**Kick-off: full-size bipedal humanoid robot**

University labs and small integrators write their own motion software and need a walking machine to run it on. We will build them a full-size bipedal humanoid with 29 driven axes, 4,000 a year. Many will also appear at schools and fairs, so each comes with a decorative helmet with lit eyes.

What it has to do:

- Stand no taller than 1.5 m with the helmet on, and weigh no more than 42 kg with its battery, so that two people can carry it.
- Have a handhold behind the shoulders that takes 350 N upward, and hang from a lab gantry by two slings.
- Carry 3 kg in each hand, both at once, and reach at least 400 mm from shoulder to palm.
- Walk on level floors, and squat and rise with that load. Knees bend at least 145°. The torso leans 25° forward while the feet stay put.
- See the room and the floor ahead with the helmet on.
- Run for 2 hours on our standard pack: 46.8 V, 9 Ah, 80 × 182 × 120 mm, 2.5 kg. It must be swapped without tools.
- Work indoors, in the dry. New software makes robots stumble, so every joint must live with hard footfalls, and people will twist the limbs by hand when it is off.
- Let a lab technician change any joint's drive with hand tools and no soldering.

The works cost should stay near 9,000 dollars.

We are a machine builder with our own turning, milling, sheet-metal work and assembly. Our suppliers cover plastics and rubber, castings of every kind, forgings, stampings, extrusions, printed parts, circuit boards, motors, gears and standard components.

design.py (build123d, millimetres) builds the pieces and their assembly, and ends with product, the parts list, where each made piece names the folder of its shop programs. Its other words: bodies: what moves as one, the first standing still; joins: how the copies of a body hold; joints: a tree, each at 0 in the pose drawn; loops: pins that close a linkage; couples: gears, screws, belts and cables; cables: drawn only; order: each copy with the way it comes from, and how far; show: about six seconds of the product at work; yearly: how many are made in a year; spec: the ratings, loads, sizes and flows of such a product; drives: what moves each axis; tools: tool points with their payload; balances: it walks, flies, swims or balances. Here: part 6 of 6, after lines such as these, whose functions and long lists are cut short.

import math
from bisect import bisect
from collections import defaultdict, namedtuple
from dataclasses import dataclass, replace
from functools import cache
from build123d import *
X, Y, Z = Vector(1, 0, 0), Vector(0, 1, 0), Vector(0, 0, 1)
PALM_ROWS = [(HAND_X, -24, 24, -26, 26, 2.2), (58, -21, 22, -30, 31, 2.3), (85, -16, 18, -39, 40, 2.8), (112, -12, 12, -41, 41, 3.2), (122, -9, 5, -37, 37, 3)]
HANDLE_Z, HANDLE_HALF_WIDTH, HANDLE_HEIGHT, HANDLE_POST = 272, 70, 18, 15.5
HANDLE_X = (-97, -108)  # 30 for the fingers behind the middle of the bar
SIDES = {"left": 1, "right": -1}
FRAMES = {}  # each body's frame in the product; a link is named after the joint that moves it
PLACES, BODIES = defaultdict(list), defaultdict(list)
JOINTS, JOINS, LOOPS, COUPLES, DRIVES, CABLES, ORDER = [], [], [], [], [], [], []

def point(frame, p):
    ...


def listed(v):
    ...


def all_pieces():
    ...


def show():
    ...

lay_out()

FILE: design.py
product = {
    "name": "G1 humanoid robot, 29 axes",
    "yearly": 4000,
    "pieces": all_pieces(),
    "bodies": BODIES,
    "joins": JOINS,
    "joints": JOINTS,
    "loops": LOOPS,
    "couples": COUPLES,
    "drives": DRIVES,
    "tools": [{"on": f"{hand.title()} hand-1", "at": listed(point(FRAMES[f"{hand} wrist yaw"], X * PALM_ROWS[2][0])), "payload_kg": 3} for hand in SIDES],
    "balances": True,
    # Battery rail: 46.8 V from the pack's blade socket to the main board's XT60. The pack's button opens its protection switch and so cuts all drives.
    # Over 57 V a comparator on the main board switches the brake resistor across the rail (1.48 kW), also with the pack's switch open.
    # The resistor lies behind a slow 10 A fuse and a second transistor, which its thermostat turns off.
    # Joint buses, 46.8 V and RS-485, each behind a slow fuse on the main board: each leg 15 A (700 W, and 1.4 kW for a second), waist yaw 8 A, waist roll and pitch 5 A, each arm 5 A.
    # The legs' two leads belong to the waist yaw module, with a plug at each end. The thinner leads to the ankles and the wrists leave their boards behind fuses of 6.3 A and 2 A.
    # Peak phase currents, for a second: large modules 73 A, medium 25 A, small 5 A.
    # A bus runs from driver board to driver board through the modules' tubes; the leads of wrist roll and wrist pitch meet in a plug pair in the bracket.
    # Each board drives the three leads of its own motor, measures their currents and the rail, reads the rotor's pole disc and the output's ring with two sensors
    # on its underside, and makes its own 5 V and 3.3 V. Thermistors in the winding and at the bridge turn the torque down before either overheats. The joints have no brakes.
    # The main board warns through the speaker 20 s before the torque is cut, and lowers the arms 5 s before.
    # When power goes, a 10 uF capacitor on each driver board holds the three lower transistors on, which shorts the motor's windings for 50 s.
    # 12 V, 3.5 A from the main board: computer 19 W, lidar 6.5 W, blower 1 W, face lamp 1 W.
    # 12 V from a converter of its own, behind a resettable 1.1 A fuse: the neck outlet, which feeds the helmet's eye bar.
    # 5 V, 3.5 A from the main board: the speaker's amplifier, and 3.3 V for the bus controller.
    # Depth camera and microphones hang on the computer's USB, the lidar on its Ethernet; these cables run up behind the main board.
    # The waist yaw module's socket feeds the inertial sensor in the pelvis.
    "cables": CABLES,
    "order": ORDER,
    "show": show(),
    "spec": {"grams": 35000, "volts": 46.8, "run_hours": 2,
             "loads": [{"on": "Handle-1", "newtons": 350, "way": [0, 0, 1], "at": listed(point(FRAMES["waist pitch"], (HANDLE_X[1], 0, HANDLE_Z)))},
                       *({"on": f"Hand core-{k}", "newtons": 30, "way": [0, 0, -1], "at": listed(point(FRAMES[f"{hand} wrist yaw"], X * PALM_ROWS[2][0]))}
                         for k, hand in enumerate(SIDES, 1))]},
}
